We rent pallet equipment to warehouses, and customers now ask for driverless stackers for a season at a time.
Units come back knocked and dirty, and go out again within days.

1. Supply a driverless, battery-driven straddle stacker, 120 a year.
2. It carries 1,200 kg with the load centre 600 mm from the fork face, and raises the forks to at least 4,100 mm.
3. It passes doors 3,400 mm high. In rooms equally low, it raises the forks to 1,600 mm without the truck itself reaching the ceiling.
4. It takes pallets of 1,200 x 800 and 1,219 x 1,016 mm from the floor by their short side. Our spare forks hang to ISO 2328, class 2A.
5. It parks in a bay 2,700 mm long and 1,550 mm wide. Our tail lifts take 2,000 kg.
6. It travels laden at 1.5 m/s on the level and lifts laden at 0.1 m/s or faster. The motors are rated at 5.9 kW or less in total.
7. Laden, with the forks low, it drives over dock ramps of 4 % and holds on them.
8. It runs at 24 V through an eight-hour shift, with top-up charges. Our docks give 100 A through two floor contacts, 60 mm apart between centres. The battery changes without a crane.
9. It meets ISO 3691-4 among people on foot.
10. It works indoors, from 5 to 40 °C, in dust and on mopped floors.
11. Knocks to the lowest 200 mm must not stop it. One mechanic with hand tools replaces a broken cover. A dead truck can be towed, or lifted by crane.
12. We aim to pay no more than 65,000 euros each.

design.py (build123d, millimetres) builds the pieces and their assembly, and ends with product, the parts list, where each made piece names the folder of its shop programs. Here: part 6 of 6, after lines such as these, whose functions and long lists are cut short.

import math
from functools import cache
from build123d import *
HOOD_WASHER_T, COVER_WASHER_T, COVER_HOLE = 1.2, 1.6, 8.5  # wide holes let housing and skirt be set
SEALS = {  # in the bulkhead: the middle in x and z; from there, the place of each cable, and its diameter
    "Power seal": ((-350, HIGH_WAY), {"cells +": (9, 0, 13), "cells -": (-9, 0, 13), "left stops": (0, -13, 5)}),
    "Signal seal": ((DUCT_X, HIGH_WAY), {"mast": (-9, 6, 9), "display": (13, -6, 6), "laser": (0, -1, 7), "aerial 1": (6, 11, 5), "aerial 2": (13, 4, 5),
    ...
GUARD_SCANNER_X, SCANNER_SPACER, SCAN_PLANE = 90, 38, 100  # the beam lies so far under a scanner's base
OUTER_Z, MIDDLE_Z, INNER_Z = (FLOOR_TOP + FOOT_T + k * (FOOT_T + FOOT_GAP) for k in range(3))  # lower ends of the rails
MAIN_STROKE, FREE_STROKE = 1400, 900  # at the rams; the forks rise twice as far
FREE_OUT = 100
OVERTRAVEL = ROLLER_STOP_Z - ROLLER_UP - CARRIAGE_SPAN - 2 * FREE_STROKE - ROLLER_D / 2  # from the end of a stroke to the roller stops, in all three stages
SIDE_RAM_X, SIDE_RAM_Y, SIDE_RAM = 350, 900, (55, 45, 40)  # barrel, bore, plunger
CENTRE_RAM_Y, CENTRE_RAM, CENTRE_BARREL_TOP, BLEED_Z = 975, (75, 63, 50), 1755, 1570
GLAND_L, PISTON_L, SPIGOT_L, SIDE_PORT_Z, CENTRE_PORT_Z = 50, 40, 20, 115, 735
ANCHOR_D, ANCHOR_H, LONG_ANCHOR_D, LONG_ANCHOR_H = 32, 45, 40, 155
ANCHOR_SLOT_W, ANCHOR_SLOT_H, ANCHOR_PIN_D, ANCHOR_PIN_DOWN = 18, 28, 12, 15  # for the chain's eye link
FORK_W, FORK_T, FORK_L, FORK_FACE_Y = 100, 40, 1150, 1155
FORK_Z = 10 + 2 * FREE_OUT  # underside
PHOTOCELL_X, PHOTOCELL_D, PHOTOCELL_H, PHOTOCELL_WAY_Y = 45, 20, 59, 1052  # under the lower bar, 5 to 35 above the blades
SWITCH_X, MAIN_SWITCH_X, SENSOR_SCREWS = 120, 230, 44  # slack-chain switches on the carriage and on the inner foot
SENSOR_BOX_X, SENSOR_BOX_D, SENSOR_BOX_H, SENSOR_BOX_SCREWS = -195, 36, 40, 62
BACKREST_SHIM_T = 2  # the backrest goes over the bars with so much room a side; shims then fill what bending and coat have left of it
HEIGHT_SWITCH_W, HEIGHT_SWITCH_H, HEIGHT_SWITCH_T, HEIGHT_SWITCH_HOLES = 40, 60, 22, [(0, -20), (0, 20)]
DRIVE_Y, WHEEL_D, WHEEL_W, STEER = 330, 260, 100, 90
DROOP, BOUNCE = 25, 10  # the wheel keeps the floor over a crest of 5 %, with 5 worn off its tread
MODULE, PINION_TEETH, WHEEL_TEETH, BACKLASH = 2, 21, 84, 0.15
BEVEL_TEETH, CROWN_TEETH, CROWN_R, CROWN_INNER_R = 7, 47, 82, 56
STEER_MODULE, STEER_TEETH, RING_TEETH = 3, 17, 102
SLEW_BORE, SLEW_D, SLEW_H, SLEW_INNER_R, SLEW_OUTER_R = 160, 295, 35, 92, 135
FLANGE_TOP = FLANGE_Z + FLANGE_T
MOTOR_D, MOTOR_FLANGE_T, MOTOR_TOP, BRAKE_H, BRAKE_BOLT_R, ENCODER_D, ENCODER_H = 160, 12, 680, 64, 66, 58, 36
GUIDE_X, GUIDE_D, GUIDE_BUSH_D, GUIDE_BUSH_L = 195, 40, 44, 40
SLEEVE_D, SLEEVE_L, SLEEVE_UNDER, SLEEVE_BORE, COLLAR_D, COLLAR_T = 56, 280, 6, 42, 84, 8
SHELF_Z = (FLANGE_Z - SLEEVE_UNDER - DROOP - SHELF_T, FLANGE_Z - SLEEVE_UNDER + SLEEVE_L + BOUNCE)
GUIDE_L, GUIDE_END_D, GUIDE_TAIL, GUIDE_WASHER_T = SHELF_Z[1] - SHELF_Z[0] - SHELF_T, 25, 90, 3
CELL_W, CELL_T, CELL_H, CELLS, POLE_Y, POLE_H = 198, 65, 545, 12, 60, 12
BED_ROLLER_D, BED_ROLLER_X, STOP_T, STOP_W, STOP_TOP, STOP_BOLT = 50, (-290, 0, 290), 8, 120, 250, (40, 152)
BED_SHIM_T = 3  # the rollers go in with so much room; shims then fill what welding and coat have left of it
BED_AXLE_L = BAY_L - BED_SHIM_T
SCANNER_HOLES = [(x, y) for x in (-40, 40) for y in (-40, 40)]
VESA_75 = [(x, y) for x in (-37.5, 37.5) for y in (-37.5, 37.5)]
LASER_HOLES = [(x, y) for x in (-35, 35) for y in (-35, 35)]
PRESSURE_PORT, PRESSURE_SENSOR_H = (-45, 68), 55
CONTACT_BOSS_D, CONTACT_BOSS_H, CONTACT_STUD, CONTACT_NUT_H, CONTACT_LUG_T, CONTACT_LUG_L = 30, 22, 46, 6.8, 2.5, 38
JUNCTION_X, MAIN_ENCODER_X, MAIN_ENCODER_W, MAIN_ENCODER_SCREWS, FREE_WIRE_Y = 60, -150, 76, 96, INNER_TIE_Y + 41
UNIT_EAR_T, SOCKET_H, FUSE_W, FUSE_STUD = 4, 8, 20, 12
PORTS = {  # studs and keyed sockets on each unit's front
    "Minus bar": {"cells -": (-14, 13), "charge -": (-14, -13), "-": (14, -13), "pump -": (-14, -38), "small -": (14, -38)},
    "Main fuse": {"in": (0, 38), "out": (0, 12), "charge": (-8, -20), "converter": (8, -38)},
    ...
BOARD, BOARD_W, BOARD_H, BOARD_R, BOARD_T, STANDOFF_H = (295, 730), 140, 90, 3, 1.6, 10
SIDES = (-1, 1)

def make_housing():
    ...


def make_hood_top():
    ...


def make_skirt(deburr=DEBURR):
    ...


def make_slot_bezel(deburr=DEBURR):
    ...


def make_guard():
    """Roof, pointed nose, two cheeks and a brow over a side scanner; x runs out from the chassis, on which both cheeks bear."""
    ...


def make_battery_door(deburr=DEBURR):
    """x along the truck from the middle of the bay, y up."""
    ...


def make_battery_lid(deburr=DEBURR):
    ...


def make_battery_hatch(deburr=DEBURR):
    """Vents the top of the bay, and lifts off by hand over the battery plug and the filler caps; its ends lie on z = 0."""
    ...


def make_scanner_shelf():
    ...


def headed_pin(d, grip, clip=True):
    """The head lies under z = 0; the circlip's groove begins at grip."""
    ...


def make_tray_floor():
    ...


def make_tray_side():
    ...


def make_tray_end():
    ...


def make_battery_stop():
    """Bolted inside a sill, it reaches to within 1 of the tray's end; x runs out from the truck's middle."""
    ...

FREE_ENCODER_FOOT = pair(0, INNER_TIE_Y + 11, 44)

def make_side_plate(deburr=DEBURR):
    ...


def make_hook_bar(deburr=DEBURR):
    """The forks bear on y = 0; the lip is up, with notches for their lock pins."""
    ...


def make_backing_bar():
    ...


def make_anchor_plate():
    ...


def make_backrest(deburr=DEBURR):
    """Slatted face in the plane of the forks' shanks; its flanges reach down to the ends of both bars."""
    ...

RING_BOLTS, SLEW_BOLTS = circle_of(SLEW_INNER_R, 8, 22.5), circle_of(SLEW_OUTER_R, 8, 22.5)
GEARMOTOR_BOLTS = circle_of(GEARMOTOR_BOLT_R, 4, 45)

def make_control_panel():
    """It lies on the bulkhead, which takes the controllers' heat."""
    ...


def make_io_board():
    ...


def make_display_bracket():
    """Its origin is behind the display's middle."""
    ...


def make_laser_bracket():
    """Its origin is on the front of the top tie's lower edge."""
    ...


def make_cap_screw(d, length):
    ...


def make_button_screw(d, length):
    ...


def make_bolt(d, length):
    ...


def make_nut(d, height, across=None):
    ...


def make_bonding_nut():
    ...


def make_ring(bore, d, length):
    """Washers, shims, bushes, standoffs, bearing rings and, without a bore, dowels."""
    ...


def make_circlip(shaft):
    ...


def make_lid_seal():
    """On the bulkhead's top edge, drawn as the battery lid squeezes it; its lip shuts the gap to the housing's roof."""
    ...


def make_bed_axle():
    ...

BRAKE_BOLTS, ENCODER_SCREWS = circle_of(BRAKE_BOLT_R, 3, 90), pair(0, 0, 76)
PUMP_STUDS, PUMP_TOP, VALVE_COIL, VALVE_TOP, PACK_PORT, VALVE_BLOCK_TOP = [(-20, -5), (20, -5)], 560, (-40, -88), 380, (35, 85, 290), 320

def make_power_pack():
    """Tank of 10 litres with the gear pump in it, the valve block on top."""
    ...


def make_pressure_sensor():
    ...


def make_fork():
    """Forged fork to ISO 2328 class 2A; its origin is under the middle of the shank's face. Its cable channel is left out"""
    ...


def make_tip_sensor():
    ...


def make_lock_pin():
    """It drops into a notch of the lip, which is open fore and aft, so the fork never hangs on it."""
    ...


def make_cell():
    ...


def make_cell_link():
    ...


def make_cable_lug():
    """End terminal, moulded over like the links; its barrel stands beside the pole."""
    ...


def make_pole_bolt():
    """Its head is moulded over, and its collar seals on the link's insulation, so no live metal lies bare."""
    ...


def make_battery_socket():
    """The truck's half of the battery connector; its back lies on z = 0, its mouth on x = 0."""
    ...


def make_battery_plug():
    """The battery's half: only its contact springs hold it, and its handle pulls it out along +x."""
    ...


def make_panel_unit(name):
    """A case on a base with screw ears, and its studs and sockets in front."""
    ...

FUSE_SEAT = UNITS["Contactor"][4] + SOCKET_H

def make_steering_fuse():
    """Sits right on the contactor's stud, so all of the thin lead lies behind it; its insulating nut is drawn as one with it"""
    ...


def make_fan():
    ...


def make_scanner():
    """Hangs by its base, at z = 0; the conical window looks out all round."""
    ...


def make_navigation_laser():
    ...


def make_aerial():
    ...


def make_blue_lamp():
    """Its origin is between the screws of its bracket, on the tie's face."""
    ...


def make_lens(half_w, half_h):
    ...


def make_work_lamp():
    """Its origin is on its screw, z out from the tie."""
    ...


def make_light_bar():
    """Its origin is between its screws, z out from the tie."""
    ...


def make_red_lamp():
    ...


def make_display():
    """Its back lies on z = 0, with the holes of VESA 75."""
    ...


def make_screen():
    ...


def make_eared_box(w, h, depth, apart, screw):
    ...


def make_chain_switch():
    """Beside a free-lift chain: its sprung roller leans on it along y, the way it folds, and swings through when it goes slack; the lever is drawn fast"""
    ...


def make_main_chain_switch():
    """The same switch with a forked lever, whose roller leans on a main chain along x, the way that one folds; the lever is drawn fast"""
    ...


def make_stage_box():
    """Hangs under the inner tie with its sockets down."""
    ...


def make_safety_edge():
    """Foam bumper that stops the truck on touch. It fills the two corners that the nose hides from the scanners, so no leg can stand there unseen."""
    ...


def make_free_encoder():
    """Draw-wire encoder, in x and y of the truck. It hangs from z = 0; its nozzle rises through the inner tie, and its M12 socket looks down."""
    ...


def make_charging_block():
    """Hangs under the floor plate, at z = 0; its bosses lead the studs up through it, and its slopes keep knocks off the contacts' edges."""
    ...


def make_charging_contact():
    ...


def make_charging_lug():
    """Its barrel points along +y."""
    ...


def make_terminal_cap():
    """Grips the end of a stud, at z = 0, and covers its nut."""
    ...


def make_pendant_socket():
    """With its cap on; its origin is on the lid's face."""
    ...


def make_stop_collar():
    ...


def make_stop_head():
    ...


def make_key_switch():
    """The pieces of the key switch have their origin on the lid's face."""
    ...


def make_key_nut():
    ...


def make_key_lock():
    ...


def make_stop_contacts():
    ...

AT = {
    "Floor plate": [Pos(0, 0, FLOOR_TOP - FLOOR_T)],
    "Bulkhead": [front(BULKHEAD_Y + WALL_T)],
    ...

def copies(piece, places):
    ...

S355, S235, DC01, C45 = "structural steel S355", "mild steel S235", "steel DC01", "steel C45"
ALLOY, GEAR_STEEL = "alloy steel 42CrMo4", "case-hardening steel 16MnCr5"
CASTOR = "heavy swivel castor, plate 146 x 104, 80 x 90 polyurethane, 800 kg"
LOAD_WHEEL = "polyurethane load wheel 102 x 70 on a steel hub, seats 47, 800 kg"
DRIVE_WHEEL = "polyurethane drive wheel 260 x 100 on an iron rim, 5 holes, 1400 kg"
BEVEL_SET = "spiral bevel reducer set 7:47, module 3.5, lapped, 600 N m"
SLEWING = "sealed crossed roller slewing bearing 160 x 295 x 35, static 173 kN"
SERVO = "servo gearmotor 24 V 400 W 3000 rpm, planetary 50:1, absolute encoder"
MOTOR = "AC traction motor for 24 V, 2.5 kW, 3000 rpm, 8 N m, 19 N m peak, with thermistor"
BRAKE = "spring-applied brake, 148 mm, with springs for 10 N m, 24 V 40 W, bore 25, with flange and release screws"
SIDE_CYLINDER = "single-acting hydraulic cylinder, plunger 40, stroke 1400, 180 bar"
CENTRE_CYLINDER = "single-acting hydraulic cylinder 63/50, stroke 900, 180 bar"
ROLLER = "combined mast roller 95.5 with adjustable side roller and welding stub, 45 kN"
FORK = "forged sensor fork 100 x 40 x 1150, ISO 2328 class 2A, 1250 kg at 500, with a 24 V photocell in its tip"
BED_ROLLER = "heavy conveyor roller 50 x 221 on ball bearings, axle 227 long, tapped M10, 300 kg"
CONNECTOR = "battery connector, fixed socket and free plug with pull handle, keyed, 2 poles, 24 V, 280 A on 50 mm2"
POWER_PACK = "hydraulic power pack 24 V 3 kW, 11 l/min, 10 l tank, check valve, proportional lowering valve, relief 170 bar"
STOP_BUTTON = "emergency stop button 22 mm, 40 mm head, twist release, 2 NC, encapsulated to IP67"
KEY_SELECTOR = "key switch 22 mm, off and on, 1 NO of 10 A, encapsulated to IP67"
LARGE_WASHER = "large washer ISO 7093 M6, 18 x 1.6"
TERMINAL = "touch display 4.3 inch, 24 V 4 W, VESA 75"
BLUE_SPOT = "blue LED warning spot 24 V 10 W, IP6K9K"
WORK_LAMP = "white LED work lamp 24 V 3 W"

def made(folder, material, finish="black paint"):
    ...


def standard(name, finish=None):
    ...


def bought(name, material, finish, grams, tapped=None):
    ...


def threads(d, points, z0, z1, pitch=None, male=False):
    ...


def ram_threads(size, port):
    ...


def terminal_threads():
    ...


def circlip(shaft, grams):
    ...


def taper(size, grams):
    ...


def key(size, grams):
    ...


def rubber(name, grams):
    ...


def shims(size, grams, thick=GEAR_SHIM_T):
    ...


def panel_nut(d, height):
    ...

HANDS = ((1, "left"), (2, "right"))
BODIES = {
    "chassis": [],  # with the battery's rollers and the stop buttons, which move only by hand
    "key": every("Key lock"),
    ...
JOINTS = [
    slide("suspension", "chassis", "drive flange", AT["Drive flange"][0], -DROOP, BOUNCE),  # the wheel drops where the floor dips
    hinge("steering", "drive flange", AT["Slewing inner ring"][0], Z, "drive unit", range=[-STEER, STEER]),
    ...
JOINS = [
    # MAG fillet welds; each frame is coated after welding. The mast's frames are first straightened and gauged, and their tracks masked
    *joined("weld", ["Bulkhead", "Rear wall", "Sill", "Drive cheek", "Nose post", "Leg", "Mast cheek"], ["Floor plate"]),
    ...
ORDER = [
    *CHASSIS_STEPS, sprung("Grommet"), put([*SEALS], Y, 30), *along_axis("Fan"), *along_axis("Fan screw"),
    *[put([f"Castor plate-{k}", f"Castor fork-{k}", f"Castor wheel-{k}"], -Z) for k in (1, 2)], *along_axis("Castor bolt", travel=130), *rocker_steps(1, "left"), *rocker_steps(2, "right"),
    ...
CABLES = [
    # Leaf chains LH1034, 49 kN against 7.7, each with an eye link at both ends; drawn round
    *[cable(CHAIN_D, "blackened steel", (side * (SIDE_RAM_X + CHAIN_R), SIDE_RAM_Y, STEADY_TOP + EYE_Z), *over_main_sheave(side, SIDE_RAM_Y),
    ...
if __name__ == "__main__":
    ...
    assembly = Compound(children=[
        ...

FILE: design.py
        *copies(headed_pin(ANCHOR_PIN_D, ANCHOR_D + 0.5), AT["Anchor pin"]),  # Anchor pin
        *copies(headed_pin(ANCHOR_PIN_D, LONG_ANCHOR_D + 0.5), AT["Long anchor pin"]),  # Long anchor pin
        *copies(make_circlip(12), AT["Anchor circlip"]),  # Anchor circlip
        *copies(make_main_chain_switch(), AT["Main chain switch"]),  # Main chain switch
        *copies(make_stage_box(), AT["Stage box"]),  # Stage box
        *copies(make_cap_screw(5, 16), AT["Stage screw"]),  # Stage screw
        *copies(make_side_plate(), AT["Side plate"]),  # Side plate
        *copies(make_backing_bar(), AT["Backing bar"]),  # Backing bar
        *copies(make_hook_bar(), AT["Hook bar"]),  # Hook bar
        *copies(make_anchor_plate(), AT["Anchor plate"]),  # Anchor plate
        *copies(make_fork(), AT["Fork"]),  # Fork
        *copies(make_tip_sensor(), AT["Tip sensor"]),  # Tip sensor
        *copies(make_lock_pin(), AT["Lock pin"]),  # Lock pin
        *copies(make_backrest(), AT["Backrest"]),  # Backrest
        *copies(make_ring(13, 24, BACKREST_SHIM_T), AT["Backrest shim"]),  # Backrest shim
        *copies(make_bolt(12, 30), AT["Backrest bolt"]),  # Backrest bolt
        *copies(make_eared_box(28, PHOTOCELL_D, PHOTOCELL_H, SENSOR_SCREWS, 5), AT["Photocell"]),  # Photocell
        *copies(make_cap_screw(5, 16), AT["Photocell screw"]),  # Photocell screw
        *copies(make_chain_switch(), AT["Chain switch"]),  # Chain switch
        *copies(make_eared_box(44, SENSOR_BOX_D, SENSOR_BOX_H, SENSOR_BOX_SCREWS, 5), AT["Sensor box"]),  # Sensor box
        *copies(make_cap_screw(5, 16), AT["Sensor screw"]),  # Sensor screw
        *copies(make_bed_axle(), AT["Bed roller axle"]),  # Bed roller axle
        *copies(make_ring(20.1, BED_ROLLER_D, BED_AXLE_L - 6), AT["Bed roller"]),  # Bed roller
        *copies(make_ring(10.1, 16, BED_SHIM_T), AT["Bed shim"]),  # Bed shim
        *copies(make_bolt(10, 25), AT["Bed bolt"]),  # Bed bolt
        *copies(make_tray_floor(), AT["Tray floor"]),  # Tray floor
        *copies(make_tray_side(), AT["Tray side"]),  # Tray side
        *copies(make_tray_end(), AT["Tray end"]),  # Tray end
        *copies(make_cell(), AT["Cell"]),  # Cell
        *copies(make_cell_link(), AT["Cell link"]),  # Cell link
        *copies(make_cable_lug(), AT["Cable lug"]),  # Cable lug
        *copies(make_pole_bolt(), AT["Pole bolt"]),  # Pole bolt
        *copies(make_battery_socket(), AT["Battery socket"]),  # Battery socket
        *copies(make_battery_plug(), AT["Battery plug"]),  # Battery plug
        *copies(make_cap_screw(6, 12), AT["Plug screw"]),  # Plug screw
        *copies(make_battery_stop(), AT["Battery stop"]),  # Battery stop
        *copies(make_cap_screw(8, 20), AT["Stop screw"]),  # Stop screw
        *copies(make_charging_block(), AT["Charging block"]),  # Charging block
        *copies(make_charging_contact(), AT["Charging contact"]),  # Charging contact
        *copies(make_nut(8, CONTACT_NUT_H), AT["Contact nut"]),  # Contact nut
        *copies(make_charging_lug(), AT["Charging lug"]),  # Charging lug
        *copies(make_nut(8, CONTACT_NUT_H), AT["Lug nut"]),  # Lug nut
        *copies(make_terminal_cap(), AT["Terminal cap"]),  # Terminal cap
        *copies(make_button_screw(8, 20), AT["Charging screw"]),  # Charging screw
        *copies(make_power_pack(), AT["Power pack"]),  # Power pack
        *copies(make_pressure_sensor(), AT["Pressure sensor"]),  # Pressure sensor
        *copies(make_cap_screw(8, 16), AT["Pack screw"]),  # Pack screw
        *copies(make_control_panel(), AT["Control panel"]),  # Control panel
        *copies(make_cap_screw(8, 20), AT["Panel screw"]),  # Panel screw
        *copies(make_panel_unit("Minus bar"), AT["Minus bar"]),  # Minus bar
        *copies(make_panel_unit("Main fuse"), AT["Main fuse"]),  # Main fuse
        *copies(make_panel_unit("Contactor"), AT["Contactor"]),  # Contactor
        *copies(make_panel_unit("Traction controller"), AT["Traction controller"]),  # Traction controller
        *copies(make_panel_unit("Computer"), AT["Computer"]),  # Computer
        *copies(make_panel_unit("Beeper"), AT["Beeper"]),  # Beeper
        *copies(make_panel_unit("Pump controller"), AT["Pump controller"]),  # Pump controller
        *copies(make_panel_unit("Steering controller"), AT["Steering controller"]),  # Steering controller
        *copies(make_panel_unit("Converter"), AT["Converter"]),  # Converter
        *copies(make_panel_unit("Safety controller"), AT["Safety controller"]),  # Safety controller
        *copies(make_panel_unit("Charge contactor"), AT["Charge contactor"]),  # Charge contactor
        *copies(make_cap_screw(5, 12), AT["Unit screw"]),  # Unit screw
        *copies(make_steering_fuse(), AT["Steering fuse"]),  # Steering fuse
        *copies(make_fan(), AT["Fan"]),  # Fan
        *copies(make_cap_screw(4, 30), AT["Fan screw"]),  # Fan screw
        *copies(make_ring(3.2, 6, STANDOFF_H), AT["Standoff"]),  # Standoff
        *copies(make_io_board(), AT["IO board"]),  # IO board
        *copies(make_cap_screw(3, 20), AT["Board screw"]),  # Board screw
        *copies(make_scanner_shelf(), AT["Scanner shelf"]),  # Scanner shelf
        *copies(make_cap_screw(8, 20), AT["Shelf screw"]),  # Shelf screw
        *copies(make_scanner(), AT["Safety scanner"]),  # Safety scanner
        *copies(make_button_screw(5, 12), AT["Scanner screw"]),  # Scanner screw
        *copies(make_ring(5.3, 14, SCANNER_SPACER), AT["Scanner spacer"]),  # Scanner spacer
        *copies(make_button_screw(5, 50), AT["Spacer screw"]),  # Spacer screw
        *copies(make_guard(), AT["Left guard"]),  # Left guard
        *copies(make_guard(), AT["Right guard"]),  # Right guard
        *copies(make_cap_screw(8, 16), AT["Guard screw"]),  # Guard screw
        *copies(make_stop_collar(), AT["Stop collar"]),  # Stop collar
        *copies(make_stop_head(), AT["Stop head"]),  # Stop head
        *copies(make_stop_contacts(), AT["Stop contacts"]),  # Stop contacts
        *copies(make_nut(22, 6, 27), AT["Stop nut"]),  # Stop nut
        *copies(make_key_switch(), AT["Key switch"]),  # Key switch
        *copies(make_stop_contacts(), AT["Key contacts"]),  # Key contacts
        *copies(make_key_nut(), AT["Key nut"]),  # Key nut
        *copies(make_key_lock(), AT["Key lock"]),  # Key lock
        *copies(make_pendant_socket(), AT["Pendant socket"]),  # Pendant socket
        *copies(make_nut(22, 6, 27), AT["Socket nut"]),  # Socket nut
        *copies(make_laser_bracket(), AT["Laser bracket"]),  # Laser bracket
        *copies(make_navigation_laser(), AT["Navigation laser"]),  # Navigation laser
        *copies(make_cap_screw(6, 16), AT["Laser screw"]),  # Laser screw
        *copies(make_aerial(), AT["Aerial"]),  # Aerial
        *copies(make_nut(12, 4, 15), AT["Aerial nut"]),  # Aerial nut
        *copies(make_display_bracket(), AT["Display bracket"]),  # Display bracket
        *copies(make_display(), AT["Display"]),  # Display
        *copies(make_screen(), AT["Screen"]),  # Screen
        *copies(make_cap_screw(4, 12), AT["Display screw"]),  # Display screw
        *copies(make_cap_screw(8, 16), AT["Bracket screw"]),  # Bracket screw
        *copies(make_blue_lamp(), AT["Blue lamp"]),  # Blue lamp
        *copies(make_lens(62, 41), AT["Blue lens"]),  # Blue lens
        *copies(make_work_lamp(), AT["Work lamp"]),  # Work lamp
        *copies(make_lens(29, 16), AT["Work lens"]),  # Work lens
        *copies(make_light_bar(), AT["Light bar"]),  # Light bar
        *copies(make_button_screw(6, 12), AT["Lamp screw"]),  # Lamp screw
        *copies(make_eared_box(110, 60, 34, 130, 6), AT["Junction box"]),  # Junction box
        *copies(make_eared_box(MAIN_ENCODER_W, MAIN_ENCODER_W, 40, MAIN_ENCODER_SCREWS, 6), AT["Main lift encoder"]),  # Main lift encoder
        *copies(make_cap_screw(6, 12), AT["Box screw"]),  # Box screw
        *copies(make_free_encoder(), AT["Free lift encoder"]),  # Free lift encoder
        *copies(make_cap_screw(5, 30), AT["Lift encoder screw"]),  # Lift encoder screw
        *copies(make_skirt(), AT["Skirt"]),  # Skirt
        *copies(make_safety_edge(), AT["Safety edge"]),  # Safety edge
        *copies(make_button_screw(10, 25), AT["Skirt bolt"]),  # Skirt bolt
        *copies(make_ring(6.4, 18, COVER_WASHER_T), AT["Skirt washer"]),  # Skirt washer
        *copies(make_button_screw(6, 16), AT["Skirt screw"]),  # Skirt screw
        *copies(make_slot_bezel(), AT["Slot bezel"]),  # Slot bezel
        *copies(make_button_screw(6, 10), AT["Bezel screw"]),  # Bezel screw
        *copies(make_housing(), AT["Housing"]),  # Housing
        *copies(make_ring(6.4, 18, COVER_WASHER_T), AT["Housing washer"]),  # Housing washer
        *copies(make_button_screw(6, 12), AT["Housing screw"]),  # Housing screw
        *copies(make_hood_top(), AT["Hood top"]),  # Hood top
        *copies(make_ring(5.3, 15, HOOD_WASHER_T), AT["Hood washer"]),  # Hood washer
        *copies(make_button_screw(5, 16), AT["Hood screw"]),  # Hood screw
        *copies(make_bonding_nut(), AT["Hood nut"]),  # Hood nut
        *copies(make_red_lamp(), AT["Red lamp"]),  # Red lamp
        *copies(make_nut(22, 6, 27), AT["Lamp nut"]),  # Lamp nut
        *copies(make_battery_door(), AT["Battery door"]),  # Battery door
        *copies(make_lid_seal(), AT["Lid seal"]),  # Lid seal
        *copies(make_battery_lid(), AT["Battery lid"]),  # Battery lid
        *copies(make_battery_hatch(), AT["Battery hatch"]),  # Battery hatch
        *copies(make_button_screw(6, 12), AT["Door screw"]),  # Door screw
        *copies(make_button_screw(6, 12), AT["Battery lid screw"]),  # Battery lid screw
    ])

    product = {
        "name": "Driverless straddle stacker",
        "yearly": 120,
        "pieces": {
            "Floor plate": made("floor_plate", S355),
            "Bulkhead": made("bulkhead", S355),
            "Rear wall": made("rear_wall", S355),
            "Sill": made("sill", S355),
            "Top rail": made("top_rail", S355),
            "Drive cheek": made("drive_cheek", S355),
            "Guide post": made("guide_post", S355),
            "Guide rib": made("guide_rib", S355),
            "Bay strip": made("bay_strip", S235),
            "Nose post": made("nose_post", S355),
            "Cover lug": made("cover_lug", S235),
            "Apron": made("apron", S235),
            "Castor deck": made("castor_deck", S355),
            "Leg": made("leg", S355),
            "Leg shoe": made("leg_shoe", S235),
            "Mast cheek": made("mast_cheek", S355),
            "Leg deck": made("leg_deck", S355),
            "Scanner kerb": made("scanner_kerb", S355),
            "Fan bracket": made("fan_bracket", S235),
            "Grommet": rubber("grommet for a 44 mm hole, bore 36, 10 mm wall", 12),
            **{name: rubber(f"sealing grommet, EPDM, slit, IP65, for a 44 mm hole, 10 mm wall, grips {', '.join(str(d) for *_, d in ways.values())}", 28) for name, (_, ways) in SEALS.items()},
            "Castor plate": bought(CASTOR, "steel", "zinc steel", 1070),
            "Castor fork": bought(CASTOR, "steel", "blackened steel", 1060),
            "Castor wheel": bought(CASTOR, "polyurethane on steel", "black rubber", 1950),
            "Castor bolt": standard("ISO4762 M10x16"),
            "Rocker": made("rocker", S355, "zinc steel"),
            "Rocker bush": bought("wrapped bush 20 x 23 x 12, PTFE lined", "steel, bronze and PTFE", "bronze", 9),
            "Rocker pin": made("rocker_pin", C45, "blackened steel"),
            "Rocker circlip": circlip(20, 1.3),
            "Wheel axle": made("wheel_axle", C45, "blackened steel"),
            "Load wheel hub": bought(LOAD_WHEEL, "steel", "steel", 2000),
            "Load wheel tyre": bought(LOAD_WHEEL, "polyurethane", "#d9861c plastic", 250),
            "Wheel bearing inner": standard("BEARING 6204"),
            "Wheel bearing outer": standard("BEARING 6204"),
            "Wheel shim": bought("support washer DIN 988 20 x 28 x 2", "spring steel", "steel", 5),
            "Gear case": made("gear_case", "cast iron", "grey paint"),
            "Shaft seal": bought("rotary shaft seal 40 x 62 x 7, type A, nbr", "rubber NBR", "black rubber", 27),
            "Axle cup": taper("30208, 40 x 80 x 19.75", 139),
            "Axle cone": taper("30208, 40 x 80 x 19.75", 281),
            "Axle shim": shims("63 x 80", 15),
            "Wheel shaft": made("wheel_shaft", ALLOY, "steel"),
            "Crown wheel": bought(BEVEL_SET, "case-hardening steel 16MnCr5", "ground steel", 3000),
            "Crown key": key("14 x 9 x 40", 36),
            "Case cover": made("case_cover", "cast iron", "grey paint"),
            "Cover O-ring": standard("ORING 169x3"),
            "Cover screw": standard("ISO4762 M8x25"),
            "Oil plug": bought("screw plug DIN 908 M12x1.5 with sealing ring", "steel", "zinc steel", 12, threads(12, [(0, 0)], 0, -12, 1.5, male=True)),
            "Breather": bought("breather plug M12x1.5 with sintered filter and sealing ring", "brass", "brass", 11, threads(12, [(0, 0)], 0, -12, 1.5, male=True)),
            "Lower shim": shims("56 x 72", 12),
            "Upper shim": shims("42 x 52", 6),
            "Lower cup": taper("30207, 35 x 72 x 18.25", 106),
            "Lower cone": taper("30207, 35 x 72 x 18.25", 214),
            "Upper cup": taper("30205, 25 x 52 x 16.25", 50),
            "Upper cone": taper("30205, 25 x 52 x 16.25", 100),
            "Bevel pinion": bought(BEVEL_SET, "case-hardening steel 16MnCr5", "ground steel", 1050),
            "Gear wheel": made("gear_wheel", GEAR_STEEL, "ground steel"),
            "Gear key": key("8 x 7 x 25", 10),
            "Case lid": made("case_lid", S355, "blackened steel"),
            "Lid dowel": standard("ISO2338 8x28"),
            "Lid screw": standard("ISO4762 M8x25"),
            "Hub key": key("10 x 8 x 40", 24),
            "Wheel hub": made("wheel_hub", C45, "blackened steel"),
            "Hub washer": bought("large washer ISO 7093 M20, 60 x 4", "steel", "zinc steel", 78),
            "Hub nut": standard("ISO7040 M20"),
            "Drive rim": bought(DRIVE_WHEEL, "cast iron", "grey paint", 9000),
            "Drive tyre": bought(DRIVE_WHEEL, "polyurethane", "#d9861c plastic", 2300),
            "Wheel bolt": standard("ISO4017 M12x30"),
            "Ring gear": made("ring_gear", ALLOY, "steel"),
            "Ring dowel": standard("ISO2338 8x28"),
            "Ring screw": standard("ISO4762 M10x100"),
            "Slewing inner ring": bought(SLEWING, "bearing steel", "ground steel", 4850),
            "Slewing outer ring": bought(SLEWING, "bearing steel", "ground steel", 6550, threads(10, SLEW_BOLTS, SLEW_H, 0)),
            "Drive flange": made("drive_flange", S355),
            "Slewing bolt": standard("ISO4762 M10x40"),
            "Stop peg": made("stop_peg", S355, "zinc steel"),
            "Peg bolt": standard("ISO4017 M12x40"),
            "Steering motor": bought(SERVO, "aluminium and steel", "black paint", 5200, threads(6, GEARMOTOR_BOLTS, 0, 15)),
            "Steering output": bought(SERVO, "steel", "ground steel", 550),
            "Steering motor screw": standard("ISO4762 M6x30"),
            "Steering pinion": made("steering_pinion", GEAR_STEEL, "ground steel"),
            "Pinion key": key("6 x 6 x 20", 5),
            "Pinion circlip": circlip(20, 1.3),
            "Motor stator": bought(MOTOR, "aluminium, iron and copper", "aluminium", 21000, threads(6, BRAKE_BOLTS, MOTOR_TOP, MOTOR_TOP - 16) + terminal_threads()),
            "Motor rotor": bought(MOTOR, "steel", "steel", 9500),
            "Motor O-ring": standard("ORING 66x2.5"),
            "Motor pinion": made("motor_pinion", GEAR_STEEL, "ground steel"),
            "Motor screw": standard("ISO4762 M10x110"),
            "Brake body": bought(BRAKE, "steel", "zinc steel", 4930, threads(4, ENCODER_SCREWS, BRAKE_H, BRAKE_H - 12)),
            "Brake disc": bought(BRAKE, "steel hub, aluminium disc with linings", "black", 415),
            "Brake key": key("8 x 7 x 20", 8),
            "Brake screw": standard("ISO4762 M6x75"),
            "Motor encoder": bought("hollow-shaft safety encoder 58 mm, sine and cosine, 1024 lines, 24 V", "aluminium", "blue paint", 250),
            "Encoder screw": standard("ISO4762 M4x12"),
            "Loop post": made("loop_post", S235),
            "Loop post screw": standard("ISO4762 M6x16"),
            "Loop bracket": made("loop_bracket", S235),
            "Loop bracket screw": standard("ISO4762 M8x16"),
            "Cable clamp": made("cable_clamp", "acetal (POM)", "black plastic"),
            "Clamp washer": bought(LARGE_WASHER, "steel", "zinc steel", 2.8),
            "Clamp screw": standard("ISO4762 M6x40"),
            "Guide sleeve": made("guide_sleeve", S355),
            "Guide bush": bought("wrapped bush 40 x 44 x 40, PTFE lined", "steel, bronze and PTFE", "bronze", 80),
            "Drive spring": made("drive_spring", "spring steel", "blue paint"),
            "Guide": made("guide", "hardened shaft steel", "ground steel"),
            "Guide shelf": made("guide_shelf", S355, "blackened steel"),
            "Guide circlip": circlip(GUIDE_END_D, 1.9),
            "Guide washer": standard("ISO7089 M20"),
            "Guide nut": standard("ISO7040 M20"),
            "Shelf washer": standard("ISO7089 M12"),
            "Shelf bolt": standard("ISO4762 M12x120"),
            "Mast foot": made("mast_foot", S355),
            "Mast rail": made("mast_rail", S355),
            "Roller stop": made("roller_stop", S355, "blackened steel"),
            "Roller stop bolt": standard("ISO4017 M12x35"),
            "Button tab": made("button_tab", S235),
            "Height tab": made("height_tab", S235),
            "Height switch": bought("inductive safety switch, PL d, two outputs, on within 15 mm, 24 V 1 W, M12 socket, IP67", "zinc alloy", "black paint", 190, threads(5, HEIGHT_SWITCH_HOLES, 0, -10)),
            "Height switch screw": standard("ISO7380 M5x12"),
            "Weld boss": bought("weld boss 14 x 10, tapped M6, for accessories", "mild steel S235", "black paint", 10),
            "Mount tie": made("mount_tie", S235),
            "Low tie": made("low_tie", S235),
            "Mid tie": made("mid_tie", S235),
            "Top tie": made("top_tie", S235),
            "Ram steady": made("ram_steady", S355),
            "Cable duct": made("cable_duct", DC01),
            "Duct screw": standard("ISO7380 M5x8"),
            "Tie mount": bought("cable tie mount 26 x 14 with an M5 insert", "PA6", "black plastic", 3, threads(5, [(0, 0)], 0, 6)),
            "Blanking bolt": standard("ISO4017 M10x12"),
            "Cable clip": bought("lined cable clip DIN 3016, 13 mm, for M6", "steel", "zinc steel", 9),
            "Clip screw": standard("ISO4762 M6x12"),
            "Ram keeper": made("ram_keeper", S355),
            "Keeper screw": standard("ISO4017 M8x25"),
            "Lamp grommet": rubber("cable bush for a 14 mm hole, bore 8, 12 mm wall", 3),
            "Hose grip": rubber("sleeve, split, for a 30 mm hole, grips 15", 17),
            "Cable grip": rubber("sleeve, split, for a 30 mm hole, grips 8", 22),
            "Foot washer": standard("ISO7089 M12"),
            "Foot bolt": standard("ISO4017 M12x35"),
            "Mount bolt": standard("ISO4017 M16x40"),
            "Mount nut": standard("ISO4032 M16"),
            "Side ram barrel": bought(SIDE_CYLINDER, "steel", "black paint", 16500, ram_threads(SIDE_RAM, SIDE_PORT_Z - OUTER_Z)),
            "Side ram plunger": bought(SIDE_CYLINDER, "steel, hard chromed", "chrome", 15000),
            "Ram bolt": standard("ISO4017 M16x40"),
            "Burst valve": bought("hose-burst valve with banjo, M18x1.5, 350 bar", "steel", "zinc steel", 190, threads(18, [(0, 0)], 0, -11, 1.5, male=True)),
            "Tee block": bought("hydraulic distributor block, four ports G3/8, 250 bar", "steel", "zinc steel", 950),
            "Tee screw": standard("ISO4762 M6x25"),
            "Middle foot": made("middle_foot", S355),
            "Sheave yoke": made("sheave_yoke", S355),
            "Middle head": made("middle_head", S355),
            "Roller stub": bought(ROLLER, "structural steel S355", "steel", 950),
            "Roller ring": bought(ROLLER, "bearing steel", "ground steel", 1200),
            "Chain sheave": made("chain_sheave", C45, "blackened steel"),
            "Sheave bush": bought("wrapped bush 25 x 28 x 25, PTFE lined", "steel, bronze and PTFE", "bronze", 24),
            "Hose sheave": made("hose_sheave", "acetal (POM)", "black plastic"),
            "Sheave pin": made("sheave_pin", ALLOY, "steel"),
            "Pin set screw": standard("ISO4026 M8x12"),
            "Spigot set screw": standard("ISO4026 M8x12"),
            "Chain guard": made("chain_guard", S235),
            "Crosshead guard": made("crosshead_guard", S235),
            "Chain guard screw": standard("ISO4762 M6x16"),
            "Inner foot": made("inner_foot", S355),
            "Foot web": made("foot_web", S355),
            "Inner tie": made("inner_tie", S355),
            "Inner head": made("inner_head", S355),

            "Centre ram barrel": bought(CENTRE_CYLINDER, "steel", "black paint", 19000, ram_threads(CENTRE_RAM, CENTRE_PORT_Z - INNER_Z)),
            "Centre ram plunger": bought(CENTRE_CYLINDER, "steel, hard chromed", "chrome", 15500),
            "Crosshead": made("crosshead", S355, "blackened steel"),
            "Crosshead pin": made("crosshead_pin", ALLOY, "steel"),
            "Crosshead circlip": circlip(25, 1.9),
            "Wire peg": standard("ISO2338 6x50"),
            "Chain anchor": made("chain_anchor", ALLOY, "zinc steel"),
            "Long anchor": made("long_anchor", ALLOY, "#b8922a paint"),
            "Anchor nut": standard("ISO4032 M16"),
            "Jam nut": standard("ISO4035 M16"),
            "Anchor bolt": standard("ISO4017 M16x45"),
            "Anchor pin": bought("hardened headed pin 12, grip 32.5, with circlip groove", C45, "blackened steel", 42),
            "Long anchor pin": bought("hardened headed pin 12, grip 40.5, with circlip groove", C45, "blackened steel", 49),
            "Anchor circlip": circlip(12, 0.5),
            "Main chain switch": bought("slack-chain limit switch with forked roller lever sprung to 20 N, 1 NC, 24 V, IP67", "zinc alloy", "yellow paint", 220),
            "Stage box": bought("distributor box with three keyed M12 and two M8 sockets, 24 V, IP67", "PBT", "black plastic", 110),
            "Stage screw": standard("ISO4762 M5x16"),
            "Side plate": made("side_plate", S355),
            "Backing bar": made("backing_bar", S355),
            "Hook bar": made("hook_bar", S355),
            "Anchor plate": made("anchor_plate", S355),
            "Fork": bought(FORK, "forged alloy steel", "black paint", 46000),
            "Tip sensor": bought(FORK, "stainless steel", "blue plastic", 30),
            "Lock pin": bought("fork lock pin, sprung, ISO 2328 class 2", "steel", "zinc steel", 90),
            "Backrest": made("backrest", S235),
            "Backrest shim": bought(f"pack of shim washers 13 x 24 x 0.5, about {BACKREST_SHIM_T} thick", "steel", "zinc steel", 5),
            "Backrest bolt": standard("ISO4017 M12x30"),
            "Photocell": bought("diffuse photocell 24 V, pallet sensor", "ABS", "blue plastic", 60),
            "Photocell screw": standard("ISO4762 M5x16"),
            "Chain switch": bought("slack-chain limit switch with roller lever sprung to 20 N, 1 NC, 24 V, IP67", "zinc alloy", "yellow paint", 210),
            "Sensor box": bought("sensor box with six M8 inputs, CAN, 24 V, IP67", "PBT", "black plastic", 110),
            "Sensor screw": standard("ISO4762 M5x16"),
            "Bed roller axle": bought(BED_ROLLER, "steel", "steel", 540, threads(10, [(0, 0)], 0, 24) + threads(10, [(0, 0)], BED_AXLE_L, BED_AXLE_L - 24)),
            "Bed roller": bought(BED_ROLLER, "steel", "zinc steel", 1000),
            "Bed shim": shims("10 x 16", 3, BED_SHIM_T),
            "Bed bolt": standard("ISO4017 M10x25"),
            "Tray floor": made("tray_floor", S235, "grey paint"),
            "Tray side": made("tray_side", S235, "grey paint"),
            "Tray end": made("tray_end", S235, "grey paint"),
            "Cell": bought("lead-acid traction cell 3 PzS 345, 2 V 345 Ah", "PP and lead", "#6e625c plastic", 19500, threads(10, [(0, -POLE_Y), (0, POLE_Y)], CELL_H + POLE_H, CELL_H + POLE_H - 20)),
            "Cell link": bought("insulated cell connector 50 mm2, 65 mm", "copper", "black rubber", 90),
            "Cable lug": bought("insulated end terminal M10 for 50 mm2", "copper", "red plastic", 45),
            "Pole bolt": bought("insulated pole screw M10x20 for traction cells, moulded head 22 across with sealing collar", "stainless steel and PP", "black plastic", 28, threads(10, [(0, 0)], 0, -20, male=True)),
            "Battery socket": bought(CONNECTOR, "PC", "red plastic", 165),
            "Battery plug": bought(CONNECTOR, "PC", "red plastic", 230),
            "Plug screw": standard("ISO4762 M6x12"),
            "Battery stop": made("battery_stop", S235),
            "Stop screw": standard("ISO4762 M8x20"),
            "Charging block": bought("insulating base for two charging contacts, made to shape, 270 x 210, sloped all round, with lead-through bosses", "PA6-GF30", "black plastic", 725),
            "Charging contact": bought("charging contact plate 100 A with M8 stud", "copper", "copper", 215, threads(8, [(0, 0)], -2, CONTACT_STUD, male=True)),
            "Contact nut": standard("ISO4032 M8"),
            "Charging lug": bought("insulated cable lug DIN 46235 8-25", "copper", "copper", 22),
            "Lug nut": standard("ISO4032 M8"),
            "Terminal cap": rubber("terminal cap for an M8 stud", 5),
            "Charging screw": standard("ISO7380 M8x20"),
            "Power pack": bought(POWER_PACK, "steel, aluminium and copper, with its oil", "grey paint", 37000, threads(14, [PRESSURE_PORT], VALVE_BLOCK_TOP, VALVE_BLOCK_TOP - 15, 1.5)),
            "Pressure sensor": bought("pressure sensor 250 bar, M14x1.5, 24 V, 4 to 20 mA", "stainless steel", "steel", 90, threads(14, [(0, 0)], 0, -12, 1.5, male=True)),
            "Pack screw": standard("ISO4762 M8x16"),
            "Control panel": made("control_panel", "aluminium 5052-H32", "aluminium"),
            "Panel screw": standard("ISO4762 M8x20"),
            "Minus bar": bought("insulated bus bar with five studs, 300 A", "PBT and copper", "black plastic", 300),
            "Main fuse": bought("fuse holder with strip fuses: 250 A drives, 125 A charging, 15 A converter", "PBT", "black plastic", 220),
            "Contactor": bought("main contactor 250 A with mirror contact, coil 24 V 13 W with diode", "PBT", "black plastic", 650,
                                threads(8, [PORTS["Contactor"]["steering"]], FUSE_SEAT, FUSE_SEAT + FUSE_STUD, male=True)),
            "Traction controller": bought("AC motor controller 24 V 275 A with precharge, encoder input and output, safe torque off and CAN", "aluminium", "dark grey plastic", 1900),
            "Computer": bought("fanless navigation computer with Wi-Fi, 24 V 45 W", "aluminium", "aluminium", 2100),
            "Beeper": bought("warning beeper 24 V 2 W, 90 dB", "ABS", "black plastic", 70),
            "Pump controller": bought("DC pump motor controller 24 V 250 A with precharge, enable and sensor inputs, CAN and a coil output", "aluminium", "dark grey plastic", 1500),
            "Steering controller": bought("servo steering controller 24 V 50 A with precharge, enable input, angle output, CAN and a 30 A input fuse", "aluminium", "dark grey plastic", 650),
            "Converter": bought("isolated DC converter 24 V to 24 V, 10 A, with remote on", "aluminium", "aluminium", 600),
            "Safety controller": bought("two-channel safety controller 24 V 6 W with speed and ramp monitor and 2 A outputs", "PC", "yellow plastic", 560),
            "Charge contactor": bought("charging contactor 125 A, coil 24 V 7 W with diode", "PBT", "black plastic", 380),
            "Unit screw": standard("ISO4762 M5x12"),
            "Steering fuse": bought("terminal fuse 40 A, 58 V, for an M8 stud, with its insulating nut", "ceramic and copper", "green plastic", 25, threads(8, [(0, 0)], 0, FUSE_STUD + 2)),
            "Fan": bought("fan 80 x 25, 24 V 2 W", "PBT", "black plastic", 85),
            "Fan screw": standard("ISO4762 M4x30"),
            "Standoff": bought("spacer sleeve 3.2 x 6 x 10", "aluminium", "aluminium", 1),
            "IO board": made("io_board", "FR4", "green"),
            "Board screw": standard("ISO4762 M3x20"),
            "Scanner shelf": made("scanner_shelf", S235),
            "Shelf screw": standard("ISO4762 M8x20"),
            "Safety scanner": bought("safety laser scanner 275 degrees, 5.5 m, 24 V 7 W", "aluminium", "black paint", 1150, threads(5, SCANNER_HOLES, 0, -10)),
            "Scanner screw": standard("ISO7380 M5x12"),
            "Scanner spacer": bought("spacer sleeve 5.3 x 14 x 38", "aluminium", "black paint", 14),
            "Spacer screw": standard("ISO7380 M5x50"),
            "Left guard": made("left_guard", S235),
            "Right guard": made("left_guard", S235),
            "Guard screw": standard("ISO4762 M8x16"),
            "Stop collar": bought(STOP_BUTTON, "PA6", "yellow plastic", 14, threads(22, [(0, 0)], -0.5, -13, 1.5, male=True)),
            "Stop head": bought(STOP_BUTTON, "PA6", "red plastic", 14),
            "Stop contacts": bought(STOP_BUTTON, "PA6", "grey plastic", 28),
            "Stop nut": panel_nut(22, 6),
            "Key switch": bought(KEY_SELECTOR, "PA6", "black plastic", 12, threads(22, [(0, 0)], -2, -13, 1.5, male=True)),
            "Key contacts": bought(KEY_SELECTOR, "PA6", "grey plastic", 20),
            "Key nut": bought("ring nut M22x1.5 for panel switches", "PA6", "grey plastic", 2.5, threads(22, [(0, 0)], -2, -7, 1.5)),
            "Key lock": bought(KEY_SELECTOR, "zinc alloy", "chrome", 24),
            "Pendant socket": bought("panel socket for the hand pendant, 8 poles, keyed, M22x1.5, with cap, IP67", "PA6", "black plastic", 25, threads(22, [(0, 0)], -0.5, -13, 1.5, male=True)),
            "Socket nut": panel_nut(22, 6),
            "Laser bracket": made("laser_bracket", S235),
            "Navigation laser": bought("navigation laser scanner 360 degrees, 70 m, 24 V 20 W", "aluminium", "#2a6fb0 paint", 2400, threads(6, LASER_HOLES, 0, 12)),
            "Laser screw": standard("ISO4762 M6x16"),
            "Aerial": bought("Wi-Fi stub aerial, M12x1.5 stud", "ABS", "black plastic", 45, threads(12, [(0, 0)], 0, -14, 1.5, male=True)),
            "Aerial nut": panel_nut(12, 4),
            "Display bracket": made("display_bracket", S235),
            "Display": bought(TERMINAL, "ABS", "#59616b plastic", 420, threads(4, VESA_75, 0, 10)),
            "Screen": bought(TERMINAL, "glass", "#7f9fbf plastic", 20),
            "Display screw": standard("ISO4762 M4x12"),
            "Bracket screw": standard("ISO4762 M8x16"),
            "Blue lamp": bought(BLUE_SPOT, "ABS on a stainless bracket", "black plastic", 480),
            "Blue lens": bought(BLUE_SPOT, "PC", "#2d5bff plastic", 45),
            "Work lamp": bought(WORK_LAMP, "aluminium", "black paint", 90),
            "Work lens": bought(WORK_LAMP, "PC", "white plastic", 8),
            "Light bar": bought("LED status light bar, green, 280 mm, 24 V 3 W", "PC", "#9fe0b8 plastic", 140),
            "Lamp screw": standard("ISO7380 M6x12"),
            "Junction box": bought("sensor and lamp junction box, 8 keyed M12 sockets, 24 V", "PBT", "black plastic", 240),
            "Main lift encoder": bought("draw-wire encoder 2.3 m, CAN, 24 V", "aluminium", "black paint", 520),
            "Box screw": standard("ISO4762 M6x12"),
            "Free lift encoder": bought("draw-wire encoder 1.5 m, CAN, 24 V, M12 socket", "aluminium", "black paint", 450, threads(5, FREE_ENCODER_FOOT, 0, -14)),
            "Lift encoder screw": standard("ISO4762 M5x30"),
            "Skirt": made("skirt", S235, "#23262b paint"),
            "Safety edge": bought("self-adhesive foam safety bumper, made to shape, 34 high, 60 to 150 deep at the nose, two channels, 24 V", "polyurethane foam", "black rubber", 900),
            "Skirt bolt": standard("ISO7380 M10x25", "zinc steel"),
            "Skirt washer": bought(LARGE_WASHER, "steel", "zinc steel", 2.8),
            "Skirt screw": standard("ISO7380 M6x16"),
            "Slot bezel": made("slot_bezel", DC01, "#6a6e72 paint"),
            "Bezel screw": standard("ISO7380 M6x10", "zinc steel"),
            "Housing": made("housing", "ABS", "#9c1a1c plastic"),
            "Housing washer": bought(LARGE_WASHER, "steel", "zinc steel", 2.8),
            "Housing screw": standard("ISO7380 M6x12"),
            "Hood top": made("hood_top", "ABS", "#3c3f46 plastic"),
            "Hood washer": bought("large washer ISO 7093 M5, 15 x 1.2", "steel", "blackened steel", 1.5),
            "Hood screw": standard("ISO7380 M5x16", "blackened steel"),
            "Hood nut": bought("bonding nut M5 on a 23 mm plate", "stainless steel", "steel", 5, threads(5, [(0, 0)], 0, 5.2)),
            "Red lamp": bought("LED beacon, red, 60 mm, 24 V 3 W, M22x1.5 stud", "PC", "#ff3020 plastic", 90, threads(22, [(0, 0)], 0, -14, 1.5, male=True)),
            "Lamp nut": panel_nut(22, 6),
            "Battery door": made("battery_door", DC01),
            "Lid seal": rubber("lip seal, self-adhesive EPDM sponge, foot 12 x 3, 904 long", 25),
            "Battery lid": made("battery_lid", DC01),
            "Battery hatch": made("battery_hatch", DC01),
            "Door screw": standard("ISO7380 M6x12"),
            "Battery lid screw": standard("ISO7380 M6x12"),
        },
        "bodies": BODIES,
        "joins": JOINS,
        "joints": JOINTS,
        "stops": [
            {"joint": "suspension", "at": -DROOP, "between": ["Guide sleeve-1", "Guide shelf-1"]},
            {"joint": "suspension", "at": BOUNCE, "between": ["Guide sleeve-1", "Guide shelf-3"]},
            *[{"joint": "main lift", "at": at, "between": ["Side ram plunger-1", "Side ram barrel-1"]} for at in (0, MAIN_STROKE)],
            *[{"joint": "free lift", "at": at, "between": ["Centre ram plunger-1", "Centre ram barrel-1"]} for at in (-FREE_OUT, FREE_STROKE - FREE_OUT)],
            {"joint": "inner stage", "at": MAIN_STROKE + OVERTRAVEL, "between": ["Roller ring-6", "Roller stop-3"]},
            {"joint": "carriage", "at": 2 * (FREE_STROKE - FREE_OUT) + OVERTRAVEL, "between": ["Roller ring-10", "Roller stop-5"]},
        ],
        "couples": [
            {"follows": "steering pinion", "drive": "steering", "ratio": -RING_TEETH / STEER_TEETH, "between": ["Steering pinion-1", "Ring gear-1"]},
            {"follows": "upright shaft", "drive": "traction", "ratio": CROWN_TEETH / BEVEL_TEETH, "between": ["Bevel pinion-1", "Crown wheel-1"], "unit": True},  # a matched pair, drawn as its pitch cones
            {"follows": "rotor", "drive": "upright shaft", "ratio": -WHEEL_TEETH / PINION_TEETH, "between": ["Motor pinion-1", "Gear wheel-1"]},
            # Each by two leaf chains; their sheaves and the mast's rollers run free
            {"follows": "inner stage", "drive": "main lift", "ratio": 1, "cable": True},
            {"follows": "carriage", "drive": "free lift", "ratio": 2, "cable": True},
        ],
        "drives": [
            # 8 N m (19 peak) x 26.9 x 0.94; 3000 rpm give 1.5 m/s. The brake's 10 N m are 286 at the wheel, which hold the laden truck on 7.5 %
            {"joint": "traction", "by": ["Motor stator-1", "Motor rotor-1"], "rated": 200, "peak": 480, "speed": 660, "brake": True},
            # 1.27 N m x 300 x 0.75; the gearbox limits the peak
            {"joint": "steering", "by": ["Steering motor-1", "Steering output-1"], "rated": 280, "peak": 450, "speed": 50},
            {"joint": "main lift", "by": ["Side ram barrel-1", "Side ram plunger-1"], "rated": 37700, "peak": 42700, "speed": 60, "brake": True},
            {"joint": "free lift", "by": ["Centre ram barrel-1", "Centre ram plunger-1"], "rated": 43600, "peak": 53000, "speed": 59, "brake": True},
        ],
        "tools": [{"on": "Fork-1", "at": [0, FORK_FACE_Y + 600, FORK_Z + FORK_T], "payload_kg": 1200}],
        "springs": [{"copy": f"Drive spring-{k}", "from": ["drive flange", [side * GUIDE_X, DRIVE_Y, FLANGE_TOP + COLLAR_T]], "to": ["chassis", [side * GUIDE_X, DRIVE_Y, SHELF_Z[1]]]} for k, side in zip((1, 2), SIDES)],
        "rolls": {"along": [0, -1, 0], "driven_by": "traction",
                  "wheels": [["traction", "Drive tyre-1"], *[[f"{hand} castor wheel", f"Castor wheel-{k}"] for k, hand in HANDS], *[[f"load wheel {k}", f"Load wheel tyre-{k}"] for k in range(1, 5)]]},
        "cables": CABLES,
        "order": ORDER,
        "show": [
            {"move": {"steering": 60}, "seconds": 0.6},
            {"move": {"steering": 0, "free lift": -FREE_OUT}, "seconds": 0.6},
            {"move": {"traction": -500}, "seconds": 1.2},
            {"move": {"free lift": FREE_STROKE - FREE_OUT}, "seconds": 1.4},
            {"move": {"main lift": 900}, "seconds": 1.4},
            {"move": {"main lift": 0}, "seconds": 0.8},
            {"move": {"free lift": 0, "traction": 0}, "seconds": 1.2},
        ],
        "carries": [{"on": ["Fork-1", "Fork-2"], "newtons": 11800}],
        "spec": {
            "grams": 1550000,
            "volts": 24, "watts": 5900,
            "loads": [{"joint": "traction", "newton_metres": 480}, {"joint": "steering", "newton_metres": 450}],
        },
    }
